Our process chemistry group runs small-scale reactions by hand, one flask at a time. We want to supply laboratories with a benchtop microfluidic chemical synthesis system that doses, mixes, reacts, quenches and measures under computer control.

1. Volume is 25 systems a year. Aim for a works cost below EUR 14,000, with any tooling written off over the first 25.
2. Dose six liquid streams independently, each at up to 25 mL/min against 7 bar, with at least 4 mL per uninterrupted delivery.
3. Let each stream choose among four liquids, and send the result to product or waste.
4. Hold two streams at 150 °C on their way to the reactor.
5. React at -5 to 320 °C. The hottest stage must hold the stream for at least 60 s at 1 mL/min, and a quench follows.
6. Accept our glass reactor chip (90 x 35 x 4.5 mm; from its middle, ports on top at x = -39, y = ±8 and at x = 39, y = 0; the corner at +x, +y cut off by 8 mm), GL45 bottles, 1/4-28 flat-bottom fittings and SMA905 optical fibres.
7. Keep one steel vessel at 7 bar and two glass bottles at 1 bar, from our gas source (260 x 335 x 151 mm). A hotplate stirrer stands on that source.
8. Everything, including source and stirrer, must fit an island bench of 1,400 x 1,200 mm, stay below 700 mm high and weigh no more than 60 kg.
9. Carry 70 N of bottles and a leaning hand on top.
10. Run from 230 V and draw at most 770 W, not counting source and stirrer. Connect to the computer by USB.
11. No surface within reach may exceed 60 °C. Leaks must be caught and reported. A blocked line must not burst anything.
12. One button must cut drives and heat, and restarting must need a second action.
13. Any dosing channel must come out without removing its neighbours.

**Design reasoning**

**Six streams against 7 bar**

Peristaltic pumps are cheap, but 7 bar is beyond ordinary tubing. Twin-piston pumps run without refilling, but six of them would take much of the cost aim. I choose syringe pumps with stock 5 mL glass syringes. The 10.3 mm bore has 83 mm², so 7 bar pushes back with 58 N, and 60 mm of stroke delivers 5.0 mL. I design for 80 N, which includes tip friction. At 6 mm/s a pump gives 30 mL/min.

**Where the reactors stand**

Pumps and valves fill a rack 930 mm wide and 320 deep. The reactors need a case 710 mm wide. Beside the rack, the case would make 1,640 mm, more than the bench. Under the rack, its 216 mm would lift the highest point to about 830 mm. So the case stands in front, where its three lids are also easy to reach.

The six pumps hang side by side in the rack's left bay, each 54 mm wide. The selector valves sit above them at the front of the top shelf. The two heated pumps stand 80 mm further forward than the others. In the common row, their hoses would rise 58 mm behind the shelves' front edge and run into both shelves.

**A drive that stays put without power**

The stop button removes power while a syringe may be under pressure. A ball screw would run back. A Tr8 x 1.5 lead screw has a lead angle of 3.8° and locks itself, so it needs no brake.

The syringe stands 41 mm in front of the two 8 mm guide rods, and the screw 5 mm behind them. The bushes' middles are 25 mm apart. With a friction of 0.2, the screw force is F = 80 + 0.4 x (80 x 41 + 5F)/25, which gives 144 N. At 30% screw efficiency this takes 144 x 1.5/(2π x 0.3) = 115 N mm. A 0.44 N m NEMA 17 stepper should still give about 250 N mm at 240 rpm, which is an estimate to be tested. Two 625 bearings share the thrust.

The bushes' ends land on flat metal 1 mm below the stroke and 0.3 mm above it. The plunger would touch the glass only at 1 mm above.

**One valve, thirteen times**

Solenoid valves would need 24 units for the liquid choices alone, with dead volume at each. A rotary valve does the job with one motor. Six pump valves and seven selectors share one cartridge: a PTFE rotor with one groove, pressed on a lapped stainless 316 stator by 280 N of disc springs.

If 13 bar crept under the whole 13 mm rotor, it would lift with 1.3 x 133 = 173 N, so the joint stays shut. Turning takes about 0.2 x 280 x 4.3 = 240 N mm plus the seals, and the gear motor is rated at 450. Only the stators differ, the material of the two hot valves' bodies, and the hoods over the selectors' motors.

Each pump's stator also carries a 13 bar relief valve, which stays open to the syringe at every angle of the rotor. On the plain pumps it stands in the front face. Their stators are 30 mm thick, because at 25 mm its port would run into the sensor's passage.

**Keeping two streams hot**

Two aluminium halves with a 40 W cartridge enclose the filled length of each hot syringe. A sloping horn on each half touches the stator and brings it most of its heat. The hot valve body is phenolic laminate, because aluminium would drain that heat into the front plate. A 52 mm riser lifts the hot valve, so all six drives and syringes stay alike.

A heated hose leads from each valve to the case. A 5 N knock 250 mm above its nut bends a 3.2 mm capillary of 1.6 mm bore by 1,250 N mm. On a section modulus of 3.0 mm³ that is about 415 MPa, and annealed 316 yields near 250. A milled saddle and two clips therefore carry the hose's cuff on the front plate.

**320 °C beside -5 °C**

Each bay has its own deck, tray and control board, and sheet partitions separate the bays. The hot coil has 20 turns of 1.6 mm tube with 0.8 mm bore, which is 3.25 m and 1.6 mL. It sits on a bronze mandrel with 144 W of cartridges, inside mineral insulation. 6061-T6 would lose its temper at this heat.

The chip and the quench coil sit on thermoelectric modules, which cool and heat. A compressor chiller would need bench space and a coolant loop. The chip's two modules draw up to 72 W, which alone warms a sink of about 0.25 K/W by 18 K, so each sink has a duct and two fans.

**Gas, power and leads**

Each vessel has a gas module with a normally closed inlet valve and a normally open vent. A power cut therefore blows the vessels down.

One 24 V, 350 W supply feeds drives, syringe heaters and logic with up to 14.1 A. A second feeds the other heaters and the thermoelectric modules with up to 14.5 A. Both limit at 14.6 A. The stop button drops a contactor in both power rails, and a reset button must close it again. The hotplate stirrer and the gas source have mains cords of their own and would stay on, so both plug into a socket box with a contactor that the same two buttons control. A single trunk with two 2.5 mm² cores and a bus pair runs from the case to a hub beside the pumps. Fluid lines leave the case through its rear wall, so its cover lifts off with only earth and button leads attached.

**What 25 a year allows**

Moulds for the gas module housings might cost EUR 8,000, or EUR 320 a system in the first year. The cost aim rules them out, so housings and caps are printed in PA12. The rack is sawn from stock slot profile and drilled in jigs, with one M5 screw at a joint and clip-in keys at most of them. Sheet covers, decks and the top shelf are laser-cut and folded, which needs no tools of their own. The drives' precise blocks are milled from 6061-T6. The case is 1.25 mm steel with welded ends. The two shelves are aluminium, which saves about 6 kg against steel of the same thickness.

**Assembly and service**

The side frames are bolted first and joined by the rails between them. Pumps are built and wired on the bench, then each hangs on two M5 screws from behind. Shelves stack on six studs, and finished selectors drop through the top shelf. The case is wired open and then closed. The hoses follow, and then the guards.

**Check against the brief**

- **Dosing:** 5.0 mL is met. 30 mL/min at 7 bar is to be tested with the motor.
- **Choice of liquids, product or waste:** met, with four inlets on each of six selectors and two outlets on the seventh.
- **150 °C streams:** missed at the valves, which I estimate at 135 to 140 °C. Each needs a small heater with its own probe and cut-out, since the pressure sensor there bears only 150 °C. Switched in turn with the syringe's, it adds no current. Its place and power have to be worked out. Feed lines are unheated, so reagents must be liquid at room temperature.
- **-5 to 320 °C:** to be tested. At 7 bar water boils near 170 °C, so the hottest range suits only high-boiling solvents. The 316 coil also limits hot acids and chlorides. The quench joins behind the coil at fittings for 250 °C, so the stream's cooling before them has to be worked out.
- **60 s hot:** met, with 98 s by cold volume and about 75 s if the liquid expands by 30%.
- **Chip, bottles, fittings and fibres:** met, with 0.2 mm of play round the chip and stock GL45, 1/4-28 and SMA905 parts, if the chip's corners are rounded by 3 mm or more. The pocket's own are rounded by 3.2 mm, so a chip with sharper corners needs reliefs cut there.
- **Gas pressures:** control is to be tested. A stuck inlet valve would feed 7 bar to a bottle rated, and relieved, at 1.5 bar, so a restrictor has to be worked out.
- **Bench:** met, at 1,237 mm wide, 1,057 deep to the back of the socket box and about 615 high.
- **Mass:** estimated at 45 kg, or 51 kg with the gas source and the stirrer, to be weighed.
- **70 N on top:** about 38 MPa in the right bay of the 2 mm shelf, where the bottles stand, if the load spreads over its depth, or 76 over half of it. The sheet yields near 190, so its strength is met. Sag could be 2 to 9 mm, or twice that over half the depth, and is to be tested.
- **770 W:** the supplies give up to 338.4 and 349 W, so together they must reach 89.3% efficiency. To be tested; if they fall short, the controller must cap the heaters.
- **USB:** met, by a type B socket.
- **60 °C surfaces:** missed. The hot stators pass through their guards so that their screws stay in reach, and their faces are bare. So are the ends of the inlet nuts beside the guards, and 16 mm of each hose's capillary above them. Fingers also reach the hose nuts and the heaters through the guards' open tops and bottoms. Each face and each inlet nut's end needs an insulating cap that comes off for tools, and each capillary a sleeve; their thickness has to be worked out. The guards' open ends need covers with air holes too small for a finger. The guards' own temperature is to be tested. So is that of the hot bay's lid, the hoses, their end sleeves and the cap of the sensor between them. The stirrer's bare hotplate reaches 120 °C: it needs a guard, unless the buyer exempts it.
- **Leaks:** caught at the case by four trays with sensors. Their floors are flat, with the drain beside the sensor, so how small a leak is reported has to be worked out. Missed at the rack, which has no tray. It must stand in one with a leak sensor, reaching under the heated pumps too. A flat floor of that size, about 940 x 380 mm, would take some 360 mL to stand 1 mm deep, so its fall towards the sensor has to be worked out.
- **Blocked line:** to be tested. Sensors stop every pump, and a 10 bar relief valve behind the chip guards the reactors against a blockage further on. A pump whose own tube blocks while its sensor fails could still exceed the glass's 14 bar, so all six syringes have a 13 bar relief valve of their own, piped to the spill canister. Whether these valves pass 30 mL/min without reaching 14 bar is to be tested. A blocked chip could see as much, so the buyer must state its rating.
- **Stop and restart:** met. The contactor in the case cuts the system's own drives and heaters, and the one in the socket box cuts the hotplate stirrer and the gas source. Both stay out until the reset button is pressed.
- **Removing one channel:** met, once its tubes, leads and any hose are released. Outlet and relief tubes from neighbours cross in front of three of the plain pumps and must be moved aside or unscrewed. The first plain pump also needs the two guard screws on the hot pump beside it taken out, since their heads stand in its way.
- **Cost:** not costed. Shared valves, stock profile and the absence of moulds serve it.

One more weak spot remains: the hoses have no saddle at the case, and the knock reckoned above could bend the capillary there too. Each needs one on the inlet pod.

The model that follows has no valve heaters, no insulation with guard covers, no rack tray, no saddles at the case and no restrictors in the bottles' gas supply yet. To be done next:

1. Design these five additions. They hold up the release.
2. Work out power, mass and cost with all five.

design.py (build123d, millimetres) builds the pieces and their assembly, and ends with product, the parts list, where each made piece names the folder of its shop programs. Its other words: bodies: what moves as one, the first standing still; joins: how the copies of a body hold; joints: a tree, each at 0 in the pose drawn; couples: gears, screws, belts and cables; cables: drawn only; order: each copy with the way it comes from, and how far; show: about six seconds of the product at work; beside: lies by the product; carries: the load of its use; yearly: how many are made in a year; spec: the ratings, loads, sizes and flows of such a product; drives: what moves each axis; tools: tool points with their payload. Part 1 of 6:

FILE: design.py
"""Microfluidic synthesis system: six syringe pumps and seven selector valves on a rack, two heated hoses and a reactor case."""
from collections import defaultdict
from functools import cache
from math import acos, atan2, cos, degrees, dist, hypot, radians, sin, tan

from build123d import *


# Threads and ports
PORT = 6.35  # 1/4-28 UNF fluid port with a flat bottom
PITCH = {2.5: 0.45, 3: 0.5, 4: 0.7, 5: 0.8, 6: 1, PORT: 0.907, 10: 1, 12: 1, 14: 1, 16: 1, 18: 1, 20: 1, 22: 1.5}
CORE = {2.5: 2.05, 3: 2.5, 4: 3.3, 5: 4.2, 6: 5, PORT: 5.5, 10: 9}
CLEAR = {2.5: 2.9, 3: 3.4, 4: 4.5, 5: 5.5, 12: 12.5, 14: 14.5, 16: 16.5, 20: 20.5}
PORT_THREAD, PORT_DEPTH, PASSAGE, OVERRUN = 6, 7.5, 1.5, 1
FITTING_H, SMA_PITCH, SMA_BOSS, FIBRE_PLUG_L, FIBRE_BEND = 10, 0.706, 8, 40, 40  # SMA905, 1/4-36; how far its plug and boot stand from the unit, and the fibre's least radius
SENSOR_SOCKET, BOX_SOCKET, HOSE_SOCKET, TRUNK_SOCKET, TRUNK_D, PLUG_L = 12, 14, 16, 20, 10.5, 58  # each circuit has a connector of its own size
STANDOFF_D, STANDOFF_H, GROMMET_HOLE, PLUG_GROMMET_HOLE = 4.2, 6, 9, 16
CLINCH = {3: (4.2, 6.3, 1.5), 4: (5.4, 7.9, 2), 5: (6.4, 8.7, 2)}  # shank, body and height of the self-clinching nuts
LEAD_IN = 0.5
EDGE_BREAK = 0.25  # on the cut edges of sheets that are too large to tumble: their blanks are deburred by brushing

# Rack
PROFILE, CAP_T, FOOT_H, SHELF_T = 20, 3, 10, 2
SLOT_GAP, SLOT_DEPTH, HEAD_SEAT_D = 6.2, 6.1, 10  # M5 heads sink through the lips and bear on the core
KEY_H, KEY_L, KEY_IN, STUD_TOP, STUD_THREAD = 5, 14, 4, 6, 19  # keys that stop a rail from turning; how far the shelves' studs stand out, and their tapped holes
BAY, RACK_D = 435, 320
FRAME_X = [PROFILE / 2 + k * (BAY + PROFILE) for k in range(3)]
BAY_X = [x + PROFILE / 2 for x in FRAME_X[:2]]
RACK_W, RAIL_L, MID_Y = FRAME_X[2] + PROFILE / 2, RACK_D - 2 * CAP_T, RACK_D / 2
FRAME_TOP, SECOND_TOP, RAIL_TOP = 322, 422, 474
POST_TOP, SHELF_TOP = FRAME_TOP - PROFILE, RAIL_TOP + SHELF_T
POST_OFF, UPRIGHT_OFF = 135, 80  # from the middle of a side frame
UPRIGHT_L, SPACER_L = SECOND_TOP - PROFILE - FRAME_TOP, RAIL_TOP - PROFILE - SECOND_TOP - SHELF_T
LOW_RAIL_Z, LOW_RAIL_L = 40, 2 * (POST_OFF - PROFILE)
MID_POST_Z = LOW_RAIL_Z + PROFILE / 2
REAR_RAIL_Z, TIE_RAIL_Z, PUMP_RAIL_Z = (195, 291), 185, (141, 280)
MODULE_RAIL_Y, MODULE_RAIL_Z = MID_Y - PROFILE, FRAME_TOP - PROFILE / 2
SHELF_Y, SHELF_LIP_Z = (2, RACK_D - 2), 459
LEAD_SLOT, GAS_SLOT, BOTTLE_SLOT, SHELF_SLOT = (350, 195), (712, 185), (560, 240), (70, 14)  # where leads and tubes pass the shelves
FEED_MANIFOLDS, PRODUCT_HOLE = [(90 + 75 * k, 200) for k in range(4)], (424, 70)  # on the top shelf, for flask, vessel and two bottles; for the product's tube
FEED_BAR, FEED_PITCH, FEED_SCREW_Y, FEED_WAY_X = (20, 116, 16), 12, 52, -26  # a manifold, and where its tubes come up through the shelf

# Syringe pump: y runs back from its face, heights are above the bench
PUMP_W, PUMP_D, PUMP_Z, PUMP_TOP, PLATE_T, COVER_T = 54, 72, 18, 328, 6, 1
PUMP_Y, HEATED_OUT = MID_Y - PROFILE / 2 - PUMP_D, 80
HEATED_X, PLAIN_X = [70, 131], [187 + 56 * k for k in range(4)]
STROKE, SCREW_LEAD, SYRINGE_Y = 60, 1.5, -18
OVER_DOWN, OVER_UP, TIP_GAP = 1, 0.3, 1  # travel beyond the stroke to the stops, and the room left over the plunger at full stroke
SCREW_Y, ROD_X, ROD_Y, ROD_D, BUSH_D = 28, 17.5, 23, 8, 11
BUSH_R, BUSH_BORE = BUSH_D / 2 + 0.025, ROD_D + 0.03  # 0.05 tight in the carriage, which closes the bore to 8
BUSH_IN, BUSH_OUT, BUSH_COLLAR = 10, 9, 12  # length in the carriage; length and diameter outside it
BLOCK_HALF, BLOCK_BACK, BLOCK_H, SEAT_DEPTH = PUMP_W / 2 - COVER_T, PUMP_D - COVER_T, 18, 15
FOOT_TOP, HEAD_Z = PUMP_Z + BLOCK_H, PUMP_RAIL_Z[0] - BLOCK_H / 2
BEARING_BORE, BEARING_D, BEARING_W, BEARING_LIP = 5, 16, 5, 4  # 625
THRUST_Z, FOOT_BEARING_Z = HEAD_Z + BEARING_LIP, FOOT_TOP - BEARING_W - LEAD_IN
CARRIAGE_Z, CARRIAGE_H, ARM_W, ARM_H = 44, 26, 24, 12
LOWER_STOP, UPPER_STOP = CARRIAGE_Z - BUSH_OUT - OVER_DOWN, CARRIAGE_Z + CARRIAGE_H + BUSH_OUT + STROKE + OVER_UP  # where the bushes' ends land
NUT_PCD, NUT_FLANGE = 16, 3.5
LANTERN_Z, LANTERN_H, MOTOR_SHAFT_L = HEAD_Z + BLOCK_H, 38, 24
MOTOR_Z, NEMA_W, NEMA_HOLES, NEMA_PILOT, MOTOR_H, ENCODER_H = LANTERN_Z + LANTERN_H, 42, 31, 22, 38, 9  # NEMA 17
COUPLING_Z, COUPLING_STEP, SET_SCREW_Z, MOTOR_SCREW_SEAT, MOTOR_THREAD = LANTERN_Z + 4, 9, (4.5, 15.5), 5, 4.5
PLATE_SCREW_X, FORK_W, FORK_D, FORK_H = 11, 32, 26, 10
FORK_Z = PUMP_RAIL_Z[0] - FORK_H / 2
BARRIER_Y, BARRIER_SCREW_X, BARRIER_LEAD, LEAD_HOLE, COVER_SCREW_X = 52, 9.5, 18, 8.5, 15
BARREL_D, BARREL_BORE = 16, 10.3  # 5 mL in one stroke
PLAIN_VALVE_Z, HEATED_VALVE_Z = 247, 298
PLAIN_NECK, HEATED_NECK = (42, 298), (39, 250)  # width of the front plate above a height
CAP_Z, CAP_SCREW_Z, TOP_SOCKET = PUMP_TOP - 3, 318, (8, 34)
BOARD_T, PUMP_BOARD, PUMP_BOARD_Z, BOARD_EDGE = 1.6, (48, 112), 213, 4
PUMP_PLUGS = {"bus": (0, 45), "motor": (-2, -17), "encoder": (4, 17), "valve": (17.9, 26), "home": (19, -40), "sensor": (-19, 30), "probe": (-19, 41), "heater": (18, 41)}  # on the board

# Rotary valve: z = 0 is the sealing face, and the stator lies above it
SPIGOT_D, SPIGOT_L, FLANGE_W, FLANGE_T, VALVE_BORE, VALVE_FLOOR = 30, 14, 34, 6, 16.2, 17
VALVE_L, VALVE_EAR, EAR_T = SPIGOT_L + FLANGE_T, 13.5, 1.5
ROTOR_D, ROTOR_T, FINGER_W, PORT_R, PAD_T, PAD_Z = 13, 3, 3, 4.5, 1, -3.85
WIDE_EAR, TANG_OFF, VALVE_MOTOR_L = 1.2, 0.5, 44  # one ear is so much wider, and the shaft's flats lie so far off centre
COUPLER_BACK, THRUST_H, HUB_END, SEAL_Z = -8, 5, -18, -6
STATOR_SCREW_R, STATOR_SEAT, PORT_Z = 12.5, 19, 10
FACE_SEAL_R, FACE_SEAL_DEPTH, SEAL_W, GROOVE_DEPTH = 9.65, 0.8, 1.5, 0.8  # for O-rings of 1 mm cord, and the rotor's groove
PUMP_SCREW_TURN = 30  # of the stator screws on a pump valve
BLOCK_STATOR, BLOCK_UP, BLOCK_DOWN, SENSOR_Z = (30, 30), 17, 16, 18.5  # width and thickness; its reach up and down
HEX_AF, HEX_T, OCTAGON_AF = 30, 32, 32
HOT_SENSOR_Z, HOT_SENSOR_H, DEEP_PASSAGE = 22.5, 13, 2
RELIEF_ANGLE, RELIEF_Z, RELIEF_L = 120, (PORT_Z + HOT_SENSOR_Z) / 2, 13  # the heated syringe's relief valve, inside the guard
VALVE_Y = PLATE_T - SPIGOT_L
SYRINGE_TOP = PLAIN_VALVE_Z - BLOCK_DOWN
RISER_L = HEATED_VALVE_Z - HEX_AF / 2 - SYRINGE_TOP

# Syringe heater and its covers
HEATER_Z, HEATER_H, HEATER_W, HEATER_T, PASTE = 162, 118, 32, 11, 0.1  # a horn on each half lies against the stator, across a film of thermal paste
HEATER_SCREWS, CARTRIDGE, CARTRIDGE_L, HEATER_LEAD_Z = (12.5, (172, 222)), (12, 5.5), 50, 272
HEATER_GAP, BUSHING_D, HEATER_STUD = -SYRINGE_Y - HEATER_T, 12, 38
GUARD_T, GUARD_BACK = 1.5, 8.5
LOWER_GUARD, LOWER_GUARD_Y, LOWER_GUARD_SCREWS = (159, HEATED_NECK[1]), -35, (170, 238)
UPPER_GUARD, UPPER_GUARD_Y, UPPER_GUARD_SCREWS = (222, PUMP_TOP), -38, (260, 272)

# Selector valves on the top shelf
SELECTOR_X, SELECTOR_Y = [58 + 55 * k for k in range(7)], 34
BRACKET_W, BRACKET_T, BRACKET_BACK, BRACKET_SCREW_X, BRACKET_SCREW_Z = 36, 3, 58, 11, 464
SELECTOR_Z, SELECTOR_LEAD = SHELF_TOP + BRACKET_T - SPIGOT_L, (-27, 72)
SELECTOR_WAY = (35.5, 58, 10)  # the shelf's opening, and its notches for the nuts
HOOD_W, HOOD_H, HOOD_FLANGE, HOOD_SEAM, HOOD_LAMP = 23, 46, 3, 24, (-3, 28)
PURGE_AT = ((SELECTOR_X[2] + SELECTOR_X[3]) / 2, SELECTOR_Y)

# Hub and gas modules
HUB_X, HUB_W, HUB_Z, HUB_TOP, HUB_T, HUB_LIP = 419, 66, 120, 320, 1.5, 16
HUB_BOARD, HUB_BOARD_Z, HUB_SOCKET, HUB_WINDOW_Z = (58, 150), 212, (-10, 286), 302
HUB_STANDOFF_H = 12  # keeps the board's pins clear of the mounting screws
HUB_PLUGS = {"trunk": (0, 63), "bus": (-14, 62), **{f"selector {k + 1}": (-20.5, 47 - 12 * k) for k in range(7)}, **{f"pump {k + 1}": (18, 42 - 15 * k) for k in range(6)},
             **{f"module {k + 1}": (20, -45 - 7.5 * k) for k in range(3)}}
MODULE_X, MODULE_W, MODULE_D, MODULE_Z, MODULE_H, MODULE_WALL = [609, 667, 725], 46, 60, 196, 128, 2
MODULE_BACK, MODULE_FIX_X = MODULE_RAIL_Y - PROFILE / 2, 12
MANIFOLD_W, MANIFOLD_Z, MANIFOLD_H, DISPLAY_W, DISPLAY_H, DISPLAY_Z = 38, 12, 35, 32, 27, 76  # above the module's bottom
MANIFOLD_TOPS, GALLERY_Z, SUPPLY_Z, MANIFOLD_SCREW_X = (-49, -32, -17), 10, 21, 13  # sensor, vent valve and inlet valve
MANIFOLD_NOTCH = (-10, 14, 8, 2.5)  # in its face: x and z of the round end, width and depth
MODULE_SCREWS, VENT_X, GALLERY_PLUG_L = [(0, 6), (0, MODULE_RAIL_Z - MODULE_Z)], 10, 5.5  # the upper head lies in the rail's slot
MODULE_BOARD, MODULE_BOARD_Z = (40, 58), 80
MODULE_PLUGS = {"bus": (0, 16), "inlet": (15, 14), "vent": (15, 7), "sensor": (-14, 14), "display": (0, 24)}
FILTER_Z, FILTER_L = 246, 64

# Reactor case: x and y from its middle
CASE_AT, CASE_W, CASE_D, CASE_Z, CASE_TOP, CASE_T = (483, -415), 710, 270, 6, 206, 1.25
FLOOR_Z, BASE_W, BASE_HALF_D, REAR_LIP_Z = CASE_Z + CASE_T, CASE_W - 4, CASE_D / 2 - CASE_T, 184
BAY_PITCH = 222
BAYS, CASE_SCREW_X = [-BAY_PITCH, 0, BAY_PITCH], [(k - 1.5) * BAY_PITCH for k in range(4)]
FRONT_SCREW_Z, REAR_SCREW_Z = 15, 192
SLOT_COUNT, SLOT_PITCH, SLOT_L, SLOT_W, SLOT_ANGLE, SLOT_MID = 17, 31.6, 113, 3, 60, (-10, 118)
LID_W, LID_D, LID_T, LID_Y, LID_SPIGOT = 142, 200, 5, -5, 2
LID_WALL, DECK_T = 2.5, 1.5  # what the lid's pocket leaves, and the sheet of decks and partitions
COLLAR_T, COLLAR_RIM, OPENING, COLLAR_SCREWS = 5, 2, (122, 180), (67, 70)
DECK_W, DECK_D, DECK_TOP, DECK_FOOT, DECK_SCREWS = 160, 170, 120, 16, (89, 70)
DECK_UNITS = [(-40, -72), (40, -72), (58, 72)]  # places for in-line units
TRAY, TRAY_FLOOR, TRAY_RIM, DRAIN_AT, DRAIN_Z, LEAK_AT = (166, 200, 10), 3.5, 3, (-68, 76), 78, (-45, 82)
TRAY_Z, HOT_TRAY_SCREWS, DUCT_SCREWS = DECK_TOP - TRAY[2], [(-40, 0), (40, 0)], (51, 30)
THERMOSTAT_AT, THERMOSTAT, LEAK_SENSOR = (30, 46), (15, 7, 4), (20, 12, 5)
UNIT_SCREW_X, PARTITION_X, PARTITION_SCREW_Y = 10, BAY_PITCH / 2, 100
PARTITION_WALL, PARTITION_HOLE, PARTITION_LEADS, PARTITION_TUBE, PARTITION_FIBRE = 8, 40, (96, 58), (-20, 165), (-74, 126)
ZONE_BOARD, ZONE_BOARD_Z, GATE_BOARD, GATE_BOARD_Y = (120, 62), 70, (90, 54), 102
ZONE_PLUGS = {"load": (-45, 24), "cutout": (-34, 24), "second load": (-23, 24), "thermocouple": (-10, 26), "probe": (-1, 26), "sensor": (9, 26), "leak": (20, 26),
              "peltier 1": (32, 25), "peltier 2": (45, 25), "inlet leak": (15, 19), "bus": (-53, 5), "hose": (-54, -13), "fans": (-40, -26)}
GATE_PLUGS = {"usb": (0, 22), "logic": (-33, 10), "thermal": (32, 11), "stop": (36, 0), "coil": (36, -7), "box": (36, -14), "bus": (14, -4), "spectrometer": (-12, -4),
              **{f"fan {k + 1}": (-36, -12 + 6 * k) for k in range(3)}, **{f"zone {k + 1}": (-22 + 22 * k, -20) for k in range(3)}}
FAN_W, FAN_T, FAN_Z, FAN_HOLES, FAN_SCREW = 80, 25, 80, 71.5, 5.5
SUPPLY_SIZE, SUPPLY_Y, SUPPLY_HOLES = (115, 215, 30), -12, (25, 75)
SUPPLY_END, TERMINAL_X, TERMINAL_IN, TERMINAL_SCREWS = SUPPLY_Y + SUPPLY_SIZE[1] / 2, (-35, -25, 20, 35), 4, [(-44, 4.5), (44, 4.5)]  # mains in and on, rail and logic; the screws of their cover
SHROUD, SHROUD_WALL, SHROUD_SCREW_Z, SHROUD_LEADS, SHROUD_EARTH_X = (40, 76, 40), 2, 32, 33, -9  # round the mains inlet's terminals; how far from the wall its cores leave
SPECTROMETER, SPECTROMETER_AT, SPECTROMETER_PORT, CONTACTOR_Y, FLOOR_UNIT_X = (63, 89, 32), (-38, -83), (-27, 18), 15, 17  # the port looks to the right
FLOW_CELL, TUBE_MANIFOLD_H = (28, 24, 24), 18
MAINS_AT, EARTH_AT, TUBE_GROMMETS = (-325, 70), (-325, 130), [(42, 160), (255, 160)]  # x and z on the rear wall
STOP_AT, RESET_AT = (328, 160), (328, 120)  # at the front's right end
COVER_EARTH_AT = (-325, 110)  # under the cover's top
HOSE_SOCKET_X, TRUNK_SOCKET_X, SOCKET_Z, BOX_SOCKET_AT = (-150, -97), 75, 150, (55, 112)  # the last one serves the socket box
SINK_W, SINK_L, SINK_T, SINK_SCREW_X, FIN_L, FIN_H, FIN_T, FIN_PITCH, FINS = 120, 104, 10, 52, 90, 48, 1, 3.5, 24
FIN_WAY, DUCT_WALL, DUCT_END, DUCT_FAN_W, DUCT_FAN_T, DUCT_FAN_HOLES = (86, 94), 2, (56, 62), 40, 20, 32
TEC_W, TEC_T, BLANKET_T, CLAMP_X, CLAMP_Y = 40, 4, 6, 20, 32
STAGE_Z = DECK_TOP + SINK_T + TEC_T
CHIP, CHIP_PORTS, CHIP_POCKET = (90, 35, 4.5), [(-39, -8), (-39, 8), (39, 0)], 5
CHIP_PLATE, CHIP_FRAME, CHIP_CORNER, FINGER_NOTCH = (108, 76, 10), (108, 54, 7), 8, (42, 16, 7)  # a notch's start, width and depth
FRAME_SCREWS = [*((x, y) for x in (-45, 45) for y in (-22.5, 22.5)), (0, -22.5), (6, 22.5)]  # one is offset, so that the frame fits one way
MANDREL_D, MANDREL_H, MANDREL_FLANGE, MANDREL_T, HOT_GAP = 50, 50, 76, 5, 15
HOT_WELLS, PROBE_WELLS, WELL_DEPTH = [(-14, 0), (14, 0)], [(0, -14), (0, 14)], 38
GAS_TUBE, DRAIN_TUBE = 2, 5
TUBE_D, TUBE_WALL, COIL_PITCH, COIL_TAIL, UNION_L, HOT_TURNS, COLD_TURNS = 1.6, 0.4, 2, 36, 14, 20, 8
COIL_R = MANDREL_D / 2 + TUBE_D / 2 + 0.05

# The hoses' inlet block stands in a pod on the outside of the base's rear wall: x from its middle, y as for the case
INLET_AT, INLET_Z, INLET_SIZE, INLET_SPAN = (-20, 166), 185, (66, 22, 22), 48
INLET_WELLS, INLET_WELL_DEPTH, INLET_SCREWS = [(10, -6), (-10, 6)], 18, [(-16.5, 17), (16.5, 17), (-8, 5)]  # wells for heater and probe; x and z of the screws in its front
LINE_SENSOR_Z, LINE_SENSOR_H, SLEEVE_D = 16, 34, 10  # the sensor's cap stands on a neck, above the guard
POD_W, POD_BACK, POD_Z, POD_TOP = 92, 196, 136, 220
POD_TRAY_H, POD_TRAY_END, POD_WING_Y, POD_DRAIN, POD_LEAK = 14, 10, (158, 176), (-26, 183), (14, 182)
POD_VENT_Z, POD_VENT, POD_WEB_Z = (158, 167, 196, 205), (70, 4), 182
POD_WAY, POD_LINES, POD_LEADS = 22, (-8, 165), (-46, 165)  # grommets in the rear wall: their hole, and x and z on the case

# Heated hoses: distance from the pump and height of points on the centre line
HOSE_D, CUFF_D, CUFF_L, HOSE_START_Z, HOSE_END_Z, HOSE_TUBE = 25, 31, 58, 344, 242, 3.2
HOSE_ROWS = [[(2, 436), (12, 474), (53, 549), (142, 594), (244, 581), (335, 520), (391, 449), (419, 378), (430, 329)],
             [(2, 436), (10, 474), (48, 551), (141, 599), (240, 582), (312, 528), (371, 449), (404, 378), (419, 327)]]

# Strain relief on a heated pump: a saddle on the front plate, behind the hose's cuff, and two clips round both
SADDLE_W, SADDLE_FRONT, SADDLE_R, SADDLE_TOP = 24, -7, 4, HOSE_START_Z + 50
TAB_Z, TAB_T, TAB_R, TAB_RECESS, TAB_PLAY = 314.5, 3, 4.5, 1, 0.15  # the saddle's foot, and its recess in the plate
SADDLE_SCREWS, TAB_FRONT = [(s * 6, 321) for s in (-1, 1)], TAB_RECESS - TAB_T
CLIP_W, CLIP_T, CLIP_Z = 9, 0.6, (HOSE_START_Z + 9, SADDLE_TOP - 7)  # DIN 3017

# What stands on the shelf and beside the rack
VESSEL_AT, SHIELD_W, SHIELD_H = (516, 65), 90, 94
BOTTLE_H, FLASK_H, VESSEL_H = 123, 101, 92
CONDENSER_Y, CONDENSER_L = 13, 120  # the flask's vent
BOTTLES_AT, JUG_AT, CAP_PORT_X = [(612, 60), (654, 170)], (824, 120), 13
PRODUCT_AT, CANISTER_AT, CANISTER = (640, -110), (330, -150), (140, 90, 45)  # on the bench behind the case
SOURCE_AT, SOURCE_SIZE, STIRRER_AT, STIRRER_PLATE_Z = (-177, -22), (250, 320, 146), (-148, 0), 101
STAND_AT, STAND_TURN, BOSS_Z, PROBE_REACH = (-86, 205), 46, 492, 132

UP, DOWN, RIGHT, LEFT, BACK, FRONT = (0, 0, 1), (0, 0, -1), (1, 0, 0), (-1, 0, 0), (0, 1, 0), (0, -1, 0)
BOTH = (-1, 1)
ON_FLOOR, HANGING = (Align.CENTER, Align.CENTER, Align.MIN), (Align.CENTER, Align.CENTER, Align.MAX)


def polar(r, angle, z=0):
    return (r * cos(radians(angle)), r * sin(radians(angle)), z)


def corners(x, y):
    return [(i * x, j * y) for i in BOTH for j in BOTH]


def shifted(points, x, y):
    return [(x + u, y + v) for u, v in points]


def board_holes(size):
    return corners(size[0] / 2 - BOARD_EDGE, size[1] / 2 - BOARD_EDGE)


def level(points, z):
    return [(x, y, z) for x, y in points]


def facing(point, way):
    """A place at the point, with its z along the way."""
    return Plane(point, x_dir=BACK if abs(way[0]) > 0.99 else (abs(way[1]) + abs(way[2]), -way[0] * (1 if way[1] > 0 else -1), 0), z_dir=way).location


def block(x0, x1, y0, y1, z0, z1, r=0, mode=Mode.ADD):
    """A pad or pocket, with upright corners of radius r."""
    with BuildSketch(Plane.XY.offset(z0)) as plan:
        with Locations(((x0 + x1) / 2, (y0 + y1) / 2)):
            RectangleRounded(x1 - x0, y1 - y0, r) if r else Rectangle(x1 - x0, y1 - y0)
    extrude(plan.sketch, z1 - z0, mode=mode)


def pad(w, d, z0, z1, r=0, mode=Mode.ADD):
    block(-w / 2, w / 2, -d / 2, d / 2, z0, z1, r, mode)


def window(x, z, w, h, y0, y1, r):
    """An opening from front to back."""
    with BuildSketch(Plane.XZ.offset(-y1)) as opening:
        with Locations((x, z)):
            RectangleRounded(w, h, r)
    extrude(opening.sketch, y1 - y0, mode=Mode.SUBTRACT)


def seam(w, d, r, z, depth, y=0):
    """A narrow groove all round a housing of that plan."""
    with BuildSketch(Plane.XY.offset(z)) as ring, Locations((0, y)):
        Rectangle(w + 2, d + 2)
        RectangleRounded(w - 2 * depth, d - 2 * depth, r - depth, mode=Mode.SUBTRACT)
    extrude(ring.sketch, 0.5, both=True, mode=Mode.SUBTRACT)


def rounds(*steps, mode=Mode.ADD):
    """Cylinders on the z axis, each as diameter, from, to."""
    for d, z0, z1 in steps:
        with Locations((0, 0, z0)):
            Cylinder(d / 2, z1 - z0, align=ON_FLOOR, mode=mode)


def turned(*outline, mode=Mode.ADD):
    """An outline of radii and heights, revolved about z."""
    with BuildSketch(Plane.XZ) as half:
        with BuildLine():
            Polyline(*outline, close=True)
        make_face()
    revolve(half.sketch, Axis.Z, mode=mode)


def holes(d, points, way, depth, lead=0):
    """Holes whose mouths lie at the points and look along the way."""
    with Locations(*[facing(p, way) for p in points]):
        Cylinder(d / 2, depth, align=HANGING, mode=Mode.SUBTRACT)
        if lead:
            Cone(d / 2 - lead, d / 2 + lead, 2 * lead, align=HANGING, mode=Mode.SUBTRACT)


def tapped(d, points, way, depth):
    """Blind threads, drilled three pitches deeper."""
    holes(d, points, way, depth)
    holes(CORE[d], points, way, depth + 3 * PITCH[d])


def ports(points, way, passage=0, deeper=0):
    """1/4-28 ports, and the passage that runs on to that depth."""
    holes(PORT, points, way, PORT_THREAD + deeper)
    holes(CORE[PORT], points, way, PORT_DEPTH + deeper)
    if passage:
        holes(PASSAGE, points, way, passage)


def folded(plane, line, t, length, r=None):
    """Sheet folded along its middle line, with an inside radius of r, or one thickness."""
    with BuildLine() as middle:
        FilletPolyline(*line, radius=(r or t) + t / 2)
    sides = [middle.wire().offset_2d(t / 2, side=side, closed=False) for side in (Side.LEFT, Side.RIGHT)]
    ends = [min((sides[1] @ 0, sides[1] @ 1), key=lambda p: (p - sides[0] @ k).length) for k in (0, 1)]
    section = Face(Wire([*sides[0].edges(), *sides[1].edges(), *(Edge.make_line(sides[0] @ k, ends[k]) for k in (0, 1))]))
    extrude(plane * section, length, dir=plane.z_dir)


def break_edges(sheet, t):
    """Chamfers the outline and the openings on both sides of a sheet; round holes stay square, as clinch nuts and grommets need them."""
    rims = [edge for face in sheet.faces() if 2 * face.area > 1.1 * t * sum(e.length for e in face.edges()) for edge in face.edges()]
    chamfer([edge for edge in rims if rims.count(edge) == 1 and not edge.is_closed], EDGE_BREAK)


# ---------------------------------------------------------------- rack

def profile_outline(cells=1):
    """Slot 6 profile, 20 wide and 20 or 40 deep."""
    half, long, lip = PROFILE / 2, cells * PROFILE / 2, SLOT_GAP / 2
    slot = [(-lip, 0), (-lip, 1.8), (-5.5, 1.8), (-5.5, 3.4), (-2.8, SLOT_DEPTH), (2.8, SLOT_DEPTH), (5.5, 3.4), (5.5, 1.8), (lip, 1.8), (lip, 0)]
    points = [(0.8 - half, -long), *[(u, v - long) for u, v in slot], (half - 0.8, -long), (half, 0.8 - long)]
    points += [(half - v, y + u) for y in profile_cores(cells) for u, v in slot] + [(half, long - 0.8)]
    return points + [(-x, -y) for x, y in points]


def profile_cores(cells=1):
    return [(k - (cells - 1) / 2) * PROFILE for k in range(cells)]


POST_VOID = [(s * x, s * y) for s in BOTH for x, y in ((8.2, -2.9), (8.2, 2.9), (6, 2.9), (2.8, 6.1), (-2.8, 6.1), (-6, 2.9))]


def profile(length, cells=1, threads=True):
    """A length of profile along z, its core bore tapped M5 at both ends."""
    with BuildSketch() as section:
        Polygon(*profile_outline(cells), align=None)
        if cells > 1:
            Polygon(*POST_VOID, align=None, mode=Mode.SUBTRACT)
        with Locations(*[(0, y) for y in profile_cores(cells)]):
            Circle(CORE[5] / 2, mode=Mode.SUBTRACT)
    extrude(section.sketch, length)
    if threads:
        holes(5, [(0, profile_cores(cells)[0], length)], UP, 14)
        holes(5, [(0, profile_cores(cells)[0], 0)], DOWN, 14)


def across(heights, heads, y=0):
    """Screw holes along x, counterbored down to the core on the sides where heads lie."""
    holes(CLEAR[5], [(PROFILE / 2, y, z) for z in heights], RIGHT, PROFILE)
    for s in heads:
        holes(HEAD_SEAT_D, [(s * PROFILE / 2, y, z) for z in heights], (s, 0, 0), SLOT_DEPTH)


def through(heights, head=0, depth=PROFILE):
    """The same along y."""
    holes(CLEAR[5], [(0, depth / 2, z) for z in heights], BACK, depth)
    if head:
        holes(HEAD_SEAT_D, [(0, head * depth / 2, z) for z in heights], (0, head, 0), SLOT_DEPTH)


@cache
def make_post():
    with BuildPart() as post:
        profile(POST_TOP - FOOT_H, cells=2)
        across([z - FOOT_H for z in REAR_RAIL_Z], BOTH, PROFILE / 2)
        through([LOW_RAIL_Z - FOOT_H], -1, 2 * PROFILE)
    return post.part


@cache
def make_middle_post():
    with BuildPart() as post:
        profile(POST_TOP - MID_POST_Z)
        across([z - MID_POST_Z for z in PUMP_RAIL_Z], [1])
        across([z - MID_POST_Z for z in (TIE_RAIL_Z, FILTER_Z)], [-1])
    return post.part


@cache
def make_low_rail():
    with BuildPart() as rail:
        profile(LOW_RAIL_L)
        through([LOW_RAIL_L / 2], 1)
    return rail.part


@cache
def make_frame_rail():
    with BuildPart() as rail:
        profile(RAIL_L, threads=False)
        through([RAIL_L / 2 + s * UPRIGHT_OFF for s in BOTH], 1)
        through([RAIL_L / 2 + s * (POST_OFF + PROFILE / 2) for s in (-1, 0, 1)], -1)
        across([MODULE_RAIL_Y - CAP_T], BOTH)
    return rail.part


@cache
def make_shelf_rail():
    with BuildPart() as rail:
        profile(RAIL_L, threads=False)
        through([RAIL_L / 2 + s * UPRIGHT_OFF for s in BOTH])
    return rail.part


@cache
def make_upright():
    with BuildPart() as upright:
        profile(UPRIGHT_L)
        holes(5, [(0, 0, UPRIGHT_L)], UP, STUD_THREAD)
    return upright.part


@cache
def make_shelf_spacer():
    with BuildPart() as spacer:
        profile(SPACER_L, threads=False)
        holes(CLEAR[5], [(0, 0, SPACER_L)], UP, SPACER_L)
    return spacer.part


@cache
def make_pump_spacer():
    with BuildPart() as spacer:
        profile(HEATED_OUT, threads=False)
        holes(CLEAR[5], [(0, 0, HEATED_OUT)], UP, HEATED_OUT)
    return spacer.part


@cache
def make_cross_rail():
    with BuildPart() as rail:
        profile(BAY)
    return rail.part


@cache
def make_pump_rail():
    with BuildPart() as rail:
        profile(BAY)
        through([x - BAY_X[0] for x in (*HEATED_X, *PLAIN_X, HUB_X)], 1)
    return rail.part


@cache
def make_module_rail():
    with BuildPart() as rail:
        profile(BAY)
        through([x + s * MODULE_FIX_X - BAY_X[1] for x in MODULE_X for s in BOTH], 1)
    return rail.part


SHELF_SCREWS = [(x, MID_Y + s * UPRIGHT_OFF) for x in FRAME_X for s in BOTH]
SHELF_TUBES = [*((x, SELECTOR_Y) for x in SELECTOR_X), PRODUCT_HOLE]
FEED_PORTS = [(0, (k - 3.5) * FEED_PITCH) for k in range(8)]  # six selectors, the purge line and the supply
FEED_SCREWS = [(x, y + s * FEED_SCREW_Y) for x, y in FEED_MANIFOLDS for s in BOTH]
SHELF_GROMMETS = [(x + SELECTOR_LEAD[0], SELECTOR_LEAD[1]) for x in SELECTOR_X] + [(x + FEED_WAY_X, y) for x, y in FEED_MANIFOLDS]
VALVE_EARS = [(s * VALVE_EAR, s * VALVE_EAR) for s in BOTH]


@cache
def make_second_shelf(deburred=True):
    with BuildPart() as shelf:
        with BuildSketch():
            with Locations((RACK_W / 2, MID_Y)):
                RectangleRounded(RACK_W, SHELF_Y[1] - SHELF_Y[0], 2)
            with Locations(LEAD_SLOT, GAS_SLOT):
                SlotOverall(*SHELF_SLOT, mode=Mode.SUBTRACT)
        extrude(amount=SHELF_T)
        holes(CLEAR[5], level(SHELF_SCREWS, SHELF_T), UP, SHELF_T)
        holes(GROMMET_HOLE, level(SHELF_TUBES, SHELF_T), UP, SHELF_T)  # for the pumps' inlet tubes and the product's
        if deburred:
            break_edges(shelf, SHELF_T)
    return shelf.part


@cache
def make_top_shelf(deburred=True):
    front, lip = SHELF_Y[0], SHELF_LIP_Z - RAIL_TOP
    x0, x1 = SELECTOR_X[0] - 22, SELECTOR_X[-1] + 22
    with BuildPart() as shelf:
        block(0, RACK_W, *SHELF_Y, 0, SHELF_T, 2)
        block(x0 - SHELF_T, x1 + SHELF_T, 0, front + 3 * SHELF_T, 0, SHELF_T, mode=Mode.SUBTRACT)
        folded(Plane.YZ.offset(x0), [(front + SHELF_T / 2, lip), (front + SHELF_T / 2, SHELF_T / 2), (front + 4 * SHELF_T, SHELF_T / 2)], SHELF_T, x1 - x0)
        holes(CLINCH[3][0], [(x + s * BRACKET_SCREW_X, front, BRACKET_SCREW_Z - RAIL_TOP) for x in SELECTOR_X for s in BOTH], FRONT, SHELF_T)
        holes(CLEAR[5], level(SHELF_SCREWS, SHELF_T), UP, SHELF_T)
        holes(PLUG_GROMMET_HOLE, level(SHELF_GROMMETS, SHELF_T), UP, SHELF_T)
        holes(CLINCH[3][0], level(FEED_SCREWS, SHELF_T), UP, SHELF_T)
        holes(CLEAR[12], [(*PURGE_AT, SHELF_T)], UP, SHELF_T)
        with BuildSketch():
            with Locations(BOTTLE_SLOT):
                SlotOverall(*SHELF_SLOT)  # for the bottles' tubes
            with Locations(*[(x, SELECTOR_Y) for x in SELECTOR_X]):
                Circle(SELECTOR_WAY[0] / 2)  # a selector lifts out here with its nuts and tubes on
                for s in BOTH:
                    SlotOverall(*SELECTOR_WAY[1:], s * 45)
        extrude(amount=SHELF_T, mode=Mode.SUBTRACT)
        if deburred:
            break_edges(shelf, SHELF_T)
    return shelf.part


# ---------------------------------------------------------------- syringe pump

ROD_AT = [(s * ROD_X, ROD_Y) for s in BOTH]
MOTOR_SCREWS = [(x, SCREW_Y + y) for x, y in corners(NEMA_HOLES / 2, NEMA_HOLES / 2)]
NUT_SCREWS = [(0, SCREW_Y + s * NUT_PCD / 2) for s in BOTH]


def front_plate(valve_z, neck):
    """The pump's face, with the carriage's slot and the valve's seat."""
    half, height, neck_half, neck_z = PUMP_W / 2, PUMP_TOP - PUMP_Z, neck[0] / 2, neck[1] - PUMP_Z
    with BuildSketch(Plane.XZ) as face:
        Polygon((-half, 0), (half, 0), (half, neck_z), (neck_half, neck_z), (neck_half, height), (-neck_half, height), (-neck_half, neck_z), (-half, neck_z), align=None)
        fillet([v for v in face.vertices() if abs(v.X) == neck_half], 4.5)
        with Locations((0, CARRIAGE_Z + (ARM_H + STROKE) / 2 - PUMP_Z)):
            RectangleRounded(ARM_W + 2, ARM_H + STROKE + 10, 4.5, mode=Mode.SUBTRACT)
        with Locations((0, valve_z - PUMP_Z)):
            Circle(SPIGOT_D / 2 + 0.1, mode=Mode.SUBTRACT)
    extrude(face.sketch, -PLATE_T)
    holes(3, [(x, 0, valve_z - PUMP_Z + z) for x, z in VALVE_EARS], FRONT, PLATE_T)
    holes(CLEAR[3], [(s * PLATE_SCREW_X, 0, z + BLOCK_H / 2 - PUMP_Z) for s in BOTH for z in (PUMP_Z, HEAD_Z)], FRONT, PLATE_T)


@cache
def make_plain_plate():
    with BuildPart() as plate:
        front_plate(PLAIN_VALVE_Z, PLAIN_NECK)
    return plate.part


@cache
def make_heated_plate():
    with BuildPart() as plate:
        front_plate(HEATED_VALVE_Z, HEATED_NECK)
        holes(3, [(s * HEATER_SCREWS[0], 0, z - PUMP_Z) for s in BOTH for z in HEATER_SCREWS[1]], FRONT, PLATE_T)
        holes(BUSHING_D, [(0, 0, HEATER_LEAD_Z - PUMP_Z)], FRONT, PLATE_T)  # passes the leads with their plugs
        window(0, PUMP_TOP - PUMP_Z, SADDLE_W + 2 * TAB_PLAY, 2 * (PUMP_TOP - TAB_Z + 2 * TAB_PLAY), 0, TAB_RECESS, TAB_R)  # locates the hose saddle
        holes(3, [(x, 0, z - PUMP_Z) for x, z in SADDLE_SCREWS], FRONT, PLATE_T)
        for s in BOTH:
            tapped(3, [(s * PUMP_W / 2, PLATE_T / 2, z - PUMP_Z) for z in LOWER_GUARD_SCREWS], (s, 0, 0), 6)
            tapped(3, [(s * HEATED_NECK[0] / 2, PLATE_T / 2, z - PUMP_Z) for z in UPPER_GUARD_SCREWS], (s, 0, 0), 5.5)
    return plate.part


@cache
def make_foot_block():
    with BuildPart() as foot:
        block(-BLOCK_HALF, BLOCK_HALF, PLATE_T, BLOCK_BACK, 0, BLOCK_H, 2)
        block(-19, 19, 40, 59, 0, BLOCK_H, 6, Mode.SUBTRACT)  # cooling air comes in here
        holes(BEARING_D, [(0, SCREW_Y, BLOCK_H)], UP, FOOT_TOP - FOOT_BEARING_Z, LEAD_IN)
        holes(13, [(0, SCREW_Y, BLOCK_H)], UP, BLOCK_H)
        holes(BUSH_COLLAR + 1, level(ROD_AT, BLOCK_H), UP, FOOT_TOP - LOWER_STOP)  # these floors are the lower stop
        holes(ROD_D, level(ROD_AT, LOWER_STOP - PUMP_Z), UP, LOWER_STOP - FOOT_TOP + SEAT_DEPTH, LEAD_IN)
        tapped(3, [(s * PLATE_SCREW_X, PLATE_T, BLOCK_H / 2) for s in BOTH], FRONT, 7.5)
        tapped(3, [(s * COVER_SCREW_X, BLOCK_BACK, BLOCK_H / 2) for s in BOTH], BACK, 6.5)
    return foot.part


@cache
def make_bearing_block():
    with BuildPart() as head:
        block(-BLOCK_HALF, BLOCK_HALF, PLATE_T, BLOCK_BACK, 0, BLOCK_H, 2)
        holes(BEARING_D, [(0, SCREW_Y, BLOCK_H)], UP, BLOCK_H - BEARING_LIP, LEAD_IN)
        holes(13, [(0, SCREW_Y, BLOCK_H)], UP, BLOCK_H)
        holes(BUSH_COLLAR + 1, level(ROD_AT, 0), DOWN, UPPER_STOP - HEAD_Z)  # these floors stop the plunger short of the glass
        holes(ROD_D, level(ROD_AT, UPPER_STOP - HEAD_Z), DOWN, HEAD_Z + SEAT_DEPTH - UPPER_STOP, LEAD_IN)
        holes(CLEAR[3], level(MOTOR_SCREWS, 0), DOWN, BLOCK_H)
        holes(6, level(MOTOR_SCREWS, 0), DOWN, MOTOR_SCREW_SEAT)
        holes(LEAD_HOLE, [(s * BARRIER_LEAD, BARRIER_Y, BLOCK_H) for s in BOTH], UP, BLOCK_H)  # for the home switch's lead, and for air
        tapped(3, [(s * BARRIER_SCREW_X, BARRIER_Y, 0) for s in BOTH], DOWN, 6.5)
        tapped(3, [(s * PLATE_SCREW_X, PLATE_T, BLOCK_H / 2) for s in BOTH], FRONT, 9)
        tapped(5, [(0, BLOCK_BACK, BLOCK_H / 2)], BACK, 17)
    return head.part


@cache
def make_lantern():  # centres the motor on the screw and clamps the outer bearing rings
    nose = THRUST_Z + 2 * BEARING_W - LANTERN_Z
    with BuildPart() as lantern:
        pad(NEMA_W, NEMA_W, 0, LANTERN_H, 4)
        rounds((BEARING_D - 0.05, nose, 0))
        holes(NEMA_PILOT, [(0, 0, LANTERN_H)], UP, LANTERN_H - 3, LEAD_IN)
        holes(13, [(0, 0, LANTERN_H)], UP, LANTERN_H - nose)
        holes(CLEAR[3], level(corners(NEMA_HOLES / 2, NEMA_HOLES / 2), LANTERN_H), UP, LANTERN_H)
        holes(6, [(0, NEMA_W / 2, COUPLING_Z - LANTERN_Z + z) for z in SET_SCREW_Z], BACK, NEMA_W / 2)
    return lantern.part


@cache
def make_carriage():
    with BuildPart() as carriage:
        for height, arm, flag in ((ARM_H, True, True), (CARRIAGE_H - 4, False, True), (CARRIAGE_H, False, False)):
            with BuildSketch() as plan:
                with Locations((0, 25)):
                    RectangleRounded(50, 34, 4)
                if arm:
                    with Locations((0, SYRINGE_Y - 9)):
                        RectangleRounded(ARM_W, 50, 3, align=(Align.CENTER, Align.MIN))
                if flag:
                    with Locations((0, BARRIER_Y + 5)):
                        Rectangle(3, 20, align=(Align.CENTER, Align.MAX))  # passes the home switch
                    fillet([v for v in plan.vertices() if (round(abs(v.X), 3), round(v.Y, 3)) in ((1.5, 42), (ARM_W / 2, 8))], 4.5)
            extrude(amount=height)
        holes(BUSH_D, level(ROD_AT, 0), DOWN, CARRIAGE_H, LEAD_IN)
        holes(BUSH_D, level(ROD_AT, CARRIAGE_H), UP, 1, LEAD_IN)
        holes(10.5, [(0, SCREW_Y, 0)], DOWN, CARRIAGE_H)
        tapped(3, level(NUT_SCREWS, 0), DOWN, 10)
        holes(CLEAR[3], [(0, SYRINGE_Y, 0)], DOWN, ARM_H)
    return carriage.part


@cache
def make_guide_bush():  # one from each end of the carriage, with grease packed between them
    r, collar = BUSH_BORE / 2, BUSH_COLLAR / 2
    with BuildPart() as bush:
        turned((r, -BUSH_IN), (BUSH_R - 0.3, -BUSH_IN), (BUSH_R, 0.8 - BUSH_IN), (BUSH_R, 0), (collar, 0), (collar, BUSH_OUT - 0.3), (collar - 0.3, BUSH_OUT), (r + 0.3, BUSH_OUT), (r, BUSH_OUT - 0.3))
    return bush.part


@cache
def make_syringe_fork():
    with BuildPart() as fork:
        with BuildSketch():
            with Locations((0, -FORK_D / 2)):
                RectangleRounded(FORK_W, FORK_D, 1)
            with Locations((0, SYRINGE_Y - FORK_D / 2)):
                SlotCenterToCenter(FORK_D, BARREL_D + 0.4, 90, mode=Mode.SUBTRACT)
        extrude(amount=FORK_H)
        holes(CLEAR[3], [(s * PLATE_SCREW_X, 0, FORK_H / 2) for s in BOTH], BACK, FORK_D)
    return fork.part


PUMP_STANDOFFS = [(x, PUMP_BOARD_Z + z) for x, z in board_holes(PUMP_BOARD)]

@cache
def make_pump_cover(deburred=True):
    x, y = (PUMP_W - COVER_T) / 2, PUMP_D - COVER_T / 2
    with BuildPart() as cover:
        folded(Plane.XY, [(-x, PLATE_T), (-x, y), (x, y), (x, PLATE_T)], COVER_T, CAP_Z - PUMP_Z)
        for d, points in ((CLEAR[3], [(s * COVER_SCREW_X, z) for s in BOTH for z in (PUMP_Z + BLOCK_H / 2, CAP_SCREW_Z)]), (CLEAR[5], [(0, PUMP_RAIL_Z[0])]),
                          (CLINCH[5][0], [(0, PUMP_RAIL_Z[1])]), (STANDOFF_D, PUMP_STANDOFFS)):
            holes(d, [(x, PUMP_D, z - PUMP_Z) for x, z in points], BACK, COVER_T)
        with BuildSketch(Plane.XZ.offset(-PUMP_D)):
            with Locations((0, PUMP_BOARD_Z - PUMP_Z - 5)), GridLocations(0, 10, 1, 8):
                SlotOverall(28, 3)  # vents
            with Locations((PUMP_PLUGS["bus"][0], PUMP_BOARD_Z - PUMP_Z + PUMP_PLUGS["bus"][1])):
                RectangleRounded(20, 14, 1)  # the bus lead plugs in from outside
        extrude(amount=COVER_T, mode=Mode.SUBTRACT)
        if deburred:
            break_edges(cover, COVER_T)
    return cover.part


@cache
def make_head_cap():
    half, back, skirt = BLOCK_HALF - 0.3, BLOCK_BACK, CAP_SCREW_Z - 5 - CAP_Z
    with BuildPart() as cap:
        block(-PUMP_W / 2, PUMP_W / 2, GUARD_BACK + 0.5, PUMP_D, 0, PUMP_TOP - CAP_Z, 2)
        block(-19, 19, PLATE_T + 0.3, 12, 0, PUMP_TOP - CAP_Z)
        block(-half, half, GUARD_BACK + 0.5, back, skirt, 0, 2)
        block(2 - half, half - 2, 0, back - 2, skirt, 0, mode=Mode.SUBTRACT)
        for s in BOTH:
            block(*sorted((s * (FLANGE_W / 2 + 1), s * half)), GUARD_BACK + 0.5, GUARD_BACK + 3, HEATED_NECK[1] - 2 - CAP_Z, 0)  # closes the plate's notch
            block(s * COVER_SCREW_X - 4, s * COVER_SCREW_X + 4, back - 12, back, skirt, 0)
        holes(2.3, [(s * COVER_SCREW_X, back, CAP_SCREW_Z - CAP_Z) for s in BOTH], BACK, 12)
        holes(CLEAR[SENSOR_SOCKET], [(*TOP_SOCKET, PUMP_TOP - CAP_Z)], UP, PUMP_TOP - CAP_Z)
    return cap.part


def bare_board(size, pegs=()):
    with BuildPart() as board:
        pad(*size, 0, BOARD_T, 2)
        holes(3.2, level(board_holes(size), BOARD_T), UP, BOARD_T)
        if pegs:
            holes(3, level(pegs, BOARD_T), UP, BOARD_T)  # for the pegs of a Mega-Fit header
    return board.part


@cache
def make_pump_board():
    return bare_board(PUMP_BOARD)


@cache
def make_valve_board():
    return bare_board(HUB_BOARD, shifted([(s * 6.2, -2.3) for s in BOTH], *HUB_PLUGS["trunk"]))


@cache
def make_module_board():
    return bare_board(MODULE_BOARD)


@cache
def make_zone_board():
    return bare_board(ZONE_BOARD)


@cache
def make_gateway_board():
    return bare_board(GATE_BOARD, shifted([(3, 0)], *GATE_PLUGS["thermal"]))


# ---------------------------------------------------------------- rotary valve

def stator_screws(turn, z):
    return [polar(STATOR_SCREW_R, turn + a, z) for a in (0, 180)]


def valve_body():
    with BuildPart() as body:
        pad(FLANGE_W, FLANGE_W, -VALVE_L, -SPIGOT_L, 3)
        rounds((SPIGOT_D, -SPIGOT_L, 0))
        holes(VALVE_BORE, [(0, 0, 0)], UP, VALVE_FLOOR, 0.3)
        holes(10, [(0, 0, 0)], UP, VALVE_L)  # takes the motor's pilot
        turned(*[(FACE_SEAL_R + s * SEAL_W / 2, z) for s, z in ((-1, 0), (1, 0), (1, -FACE_SEAL_DEPTH), (-1, -FACE_SEAL_DEPTH))], mode=Mode.SUBTRACT)  # O-ring 18 x 1
        tapped(2.5, stator_screws(0, 0) + stator_screws(PUMP_SCREW_TURN, 0), UP, 7.5)
        holes(CLEAR[3], level(VALVE_EARS, -VALVE_L), DOWN, FLANGE_T)
    return body.part


@cache
def make_valve_body():
    return valve_body()


@cache
def make_hot_valve_body():
    return valve_body()


COUPLER_R, COUPLER_TOP, HUB_R, CUP_R = VALVE_BORE / 2 - 0.05, -0.5, 3.98, ROTOR_D / 2 + 0.05
SEAL_ROOT, FINGER_SLOT, TANG_L = VALVE_BORE / 2 - 0.85, FINGER_W + 0.1, 5  # the O-ring is squeezed 15%
EAR_HALF = FINGER_SLOT / 2 + 0.02  # a light press, so that the rotor stays in its cup


@cache
def make_valve_coupler():
    with BuildPart() as coupler:
        turned((0, HUB_END), (HUB_R - 0.4, HUB_END), (HUB_R, HUB_END + 0.4), (HUB_R, COUPLER_BACK), (COUPLER_R - 0.3, COUPLER_BACK), (COUPLER_R, COUPLER_BACK + 0.3),
               (COUPLER_R, COUPLER_TOP), (CUP_R, COUPLER_TOP), (CUP_R, PAD_Z), (0, PAD_Z))
        turned((SEAL_ROOT, SEAL_Z - SEAL_W / 2), (VALVE_BORE, SEAL_Z - SEAL_W / 2), (VALVE_BORE, SEAL_Z + SEAL_W / 2), (SEAL_ROOT, SEAL_Z + SEAL_W / 2), mode=Mode.SUBTRACT)
        pad(FINGER_SLOT, 2 * VALVE_BORE, PAD_Z, 0, mode=Mode.SUBTRACT)  # takes the rotor's ears, one way only
        block(0, FINGER_SLOT / 2 + WIDE_EAR, -VALVE_BORE, 0, PAD_Z, 0, mode=Mode.SUBTRACT)
        block(TANG_OFF - FINGER_SLOT / 2, TANG_OFF + FINGER_SLOT / 2, -COUPLER_R, COUPLER_R, HUB_END, HUB_END + TANG_L, mode=Mode.SUBTRACT)  # takes the motor's shaft, one way only
    return coupler.part


@cache
def make_valve_rotor():
    with BuildPart() as rotor:
        with BuildSketch():
            Circle(ROTOR_D / 2)
            Rectangle(2 * EAR_HALF, COUPLER_R - 0.4, align=(Align.CENTER, Align.MIN))
            with Locations((WIDE_EAR / 2, 0)):
                Rectangle(2 * EAR_HALF + WIDE_EAR, COUPLER_R - 0.7, align=(Align.CENTER, Align.MAX))
            root = EAR_HALF + 0.6
            with Locations((root, ROTOR_D / 2), (-root, ROTOR_D / 2), (-root, -ROTOR_D / 2), (root + WIDE_EAR, 0.4 - ROTOR_D / 2)):
                Circle(PASSAGE / 2, mode=Mode.SUBTRACT)  # room for the cutter at the ears' roots
        extrude(amount=-ROTOR_T)
        with BuildSketch():
            with Locations((PORT_R / 2, 0)):
                SlotCenterToCenter(PORT_R, PASSAGE)
        extrude(amount=-GROOVE_DEPTH, mode=Mode.SUBTRACT)
    return rotor.part


@cache
def make_rotor_pad():
    with BuildPart() as disc:
        rounds((ROTOR_D - 1, 0, PAD_T))
    return disc.part


def stator_face(angles, centre_depth, centre=PASSAGE):
    holes(centre, [(0, 0, 0)], DOWN, centre_depth)
    holes(PASSAGE, [polar(PORT_R, a) for a in angles], DOWN, PORT_Z + OVERRUN)


def stator_fixing(turn, thickness):
    holes(CLEAR[2.5], stator_screws(turn, thickness), UP, thickness)
    if thickness > STATOR_SEAT:
        holes(5, stator_screws(turn, thickness), UP, thickness - STATOR_SEAT)


@cache
def make_block_stator():
    width, thickness = BLOCK_STATOR
    with BuildPart() as stator:
        with BuildSketch() as face:
            Polygon((-width / 2, -BLOCK_DOWN), (width / 2, -BLOCK_DOWN), (width / 2, BLOCK_UP - 8), (width / 2 - 3, BLOCK_UP), (3 - width / 2, BLOCK_UP), (-width / 2, BLOCK_UP - 8), align=None)
            fillet(face.vertices(), 2)
        extrude(amount=thickness)
        stator_face((0, 180), SENSOR_Z + OVERRUN)
        ports([(-PORT_R, BLOCK_UP, PORT_Z), (PORT_R, BLOCK_UP, PORT_Z), (0, BLOCK_UP, SENSOR_Z)], BACK, BLOCK_UP + OVERRUN)
        ports([(0, -BLOCK_DOWN, PORT_Z)], FRONT, BLOCK_DOWN + OVERRUN)
        ports([(0, 0, thickness)], UP, thickness - SENSOR_Z)  # the relief valve is always open to the syringe
        stator_fixing(PUMP_SCREW_TURN, thickness)
    return stator.part


@cache
def make_hex_stator():
    half = HEX_AF / 2
    with BuildPart() as stator:
        with BuildSketch() as face:
            RegularPolygon(half, 6, major_radius=False, rotation=30)
            Rectangle(2 * HEX_AF, HEX_AF, mode=Mode.INTERSECT)
            fillet(face.vertices(), 2)
        extrude(amount=HEX_T)
        stator_face((0, 90), HOT_SENSOR_Z + OVERRUN, DEEP_PASSAGE)
        ports([(0, half, HOT_SENSOR_Z)], BACK, half + OVERRUN)  # the sensor reads the syringe at every angle of the rotor
        ports([(0, half, PORT_Z)], BACK, half - PORT_R + OVERRUN)
        ports([(half, 0, PORT_Z)], RIGHT, half - PORT_R + OVERRUN)
        ports([(0, -half, PORT_Z)], FRONT, half + OVERRUN, RISER_GAP)  # deeper by the riser's seal
        ports([polar(half, RELIEF_ANGLE, RELIEF_Z)], polar(1, RELIEF_ANGLE), half)  # the relief valve, too, is always open to the syringe
        stator_fixing(PUMP_SCREW_TURN, HEX_T)
    return stator.part


@cache
def make_selector_stator():
    half = OCTAGON_AF / 2
    with BuildPart() as stator:
        with BuildSketch() as face:
            RegularPolygon(half, 8, major_radius=False, rotation=22.5)
            fillet(face.vertices(), 2)
        extrude(amount=STATOR_SEAT)
        stator_face((0, 90, 180, 270), STATOR_SEAT - PORT_DEPTH + 1)
        ports([(0, 0, STATOR_SEAT)], UP)
        for way in (RIGHT, BACK, LEFT, FRONT):
            ports([(half * way[0], half * way[1], PORT_Z)], way, half - PORT_R + OVERRUN)
        stator_fixing(45, STATOR_SEAT)
    return stator.part


@cache
def make_selector_bracket():
    t, front = BRACKET_T, SHELF_Y[0] - BRACKET_T
    with BuildPart() as bracket:
        folded(Plane.YZ.offset(-BRACKET_W / 2), [(front + t / 2, SHELF_LIP_Z - SHELF_TOP), (front + t / 2, t / 2), (BRACKET_BACK, t / 2)], t, BRACKET_W, 2 * SHELF_T)
        holes(SPIGOT_D + 0.2, [(0, SELECTOR_Y, t)], UP, t)
        holes(3, [(x, SELECTOR_Y - y, t) for x, y in VALVE_EARS], UP, t)
        holes(CLEAR[3], [(s * BRACKET_SCREW_X, front, BRACKET_SCREW_Z - SHELF_TOP) for s in BOTH], FRONT, t)
    return bracket.part


def motor_ears(extra, z0, z1, mode=Mode.ADD):
    with BuildSketch(Plane.XY.offset(z0)) as ears:
        SlotCenterToCenter(2 * hypot(VALVE_EAR, VALVE_EAR), 6.4 + extra, 45)
    extrude(ears.sketch, z1 - z0, mode=mode)


@cache
def make_selector_hood():
    with BuildPart() as hood:
        pad(HOOD_W + 0.6, HOOD_W + 0.6, -HOOD_H, 0, 4)
        fillet(hood.edges().group_by(Axis.Z)[0], 1.5)
        pad(FLANGE_W + 2, FLANGE_W + 2, -HOOD_FLANGE, 0, 3)
        pad(HOOD_W - 2.4, HOOD_W - 2.4, 1.5 - HOOD_H, 0, 2.5, Mode.SUBTRACT)
        motor_ears(0.6, -EAR_T, 0, Mode.SUBTRACT)
        holes(CLEAR[3], level(VALVE_EARS, 0), UP, HOOD_FLANGE)
        pad(14, 6, -HOOD_H, 2 - HOOD_H, 2, Mode.SUBTRACT)  # passes the motor's plug
        holes(4, [(HOOD_LAMP[0], HOOD_W / 2 + 0.3, -HOOD_LAMP[1])], BACK, 2)  # shows the angle sensor's lamp
        seam(HOOD_W + 0.6, HOOD_W + 0.6, 4, -HOOD_SEAM, 0.4)
    return hood.part


# ---------------------------------------------------------------- syringe heater

@cache
def make_heater_half():
    x, slope = HEATER_W / 2, tan(radians(30))
    middle = HEATED_VALVE_Z - HEATER_Z - (HEX_AF / 2 + PASTE) / cos(radians(30))  # the horn follows one of the hexagon's lower faces
    root, tip = (middle - HEATER_H) / slope, middle + x * slope
    with BuildPart() as half:
        with BuildSketch(Plane.XZ) as side:
            Polygon((-x, 0), (x, 0), (x, HEATER_H), (root, HEATER_H), (-x, tip), align=None)
            fillet([v for v in side.vertices() if abs(v.X) < x - 1], 6)
        extrude(amount=-HEATER_T)
        rounds((BARREL_D, 0, tip), mode=Mode.SUBTRACT)
        holes(CLEAR[3], [(s * HEATER_SCREWS[0], 0, z - HEATER_Z) for s in BOTH for z in HEATER_SCREWS[1]], FRONT, HEATER_T)
        holes(5, [(*CARTRIDGE, HEATER_H)], UP, CARTRIDGE_L)
    return half.part


NOSE_R, NOSE_THREAD = 2.5, 4.6  # of a 1/4-28 stem
RISER_R, RISER_BORE, RISER_RELIEF, RISER_THREAD, RISER_GAP = BARREL_D / 2 - 0.2, 3, 1.5, 5.4, 0.8  # its nose squeezes an O-ring 3 x 1 to that gap
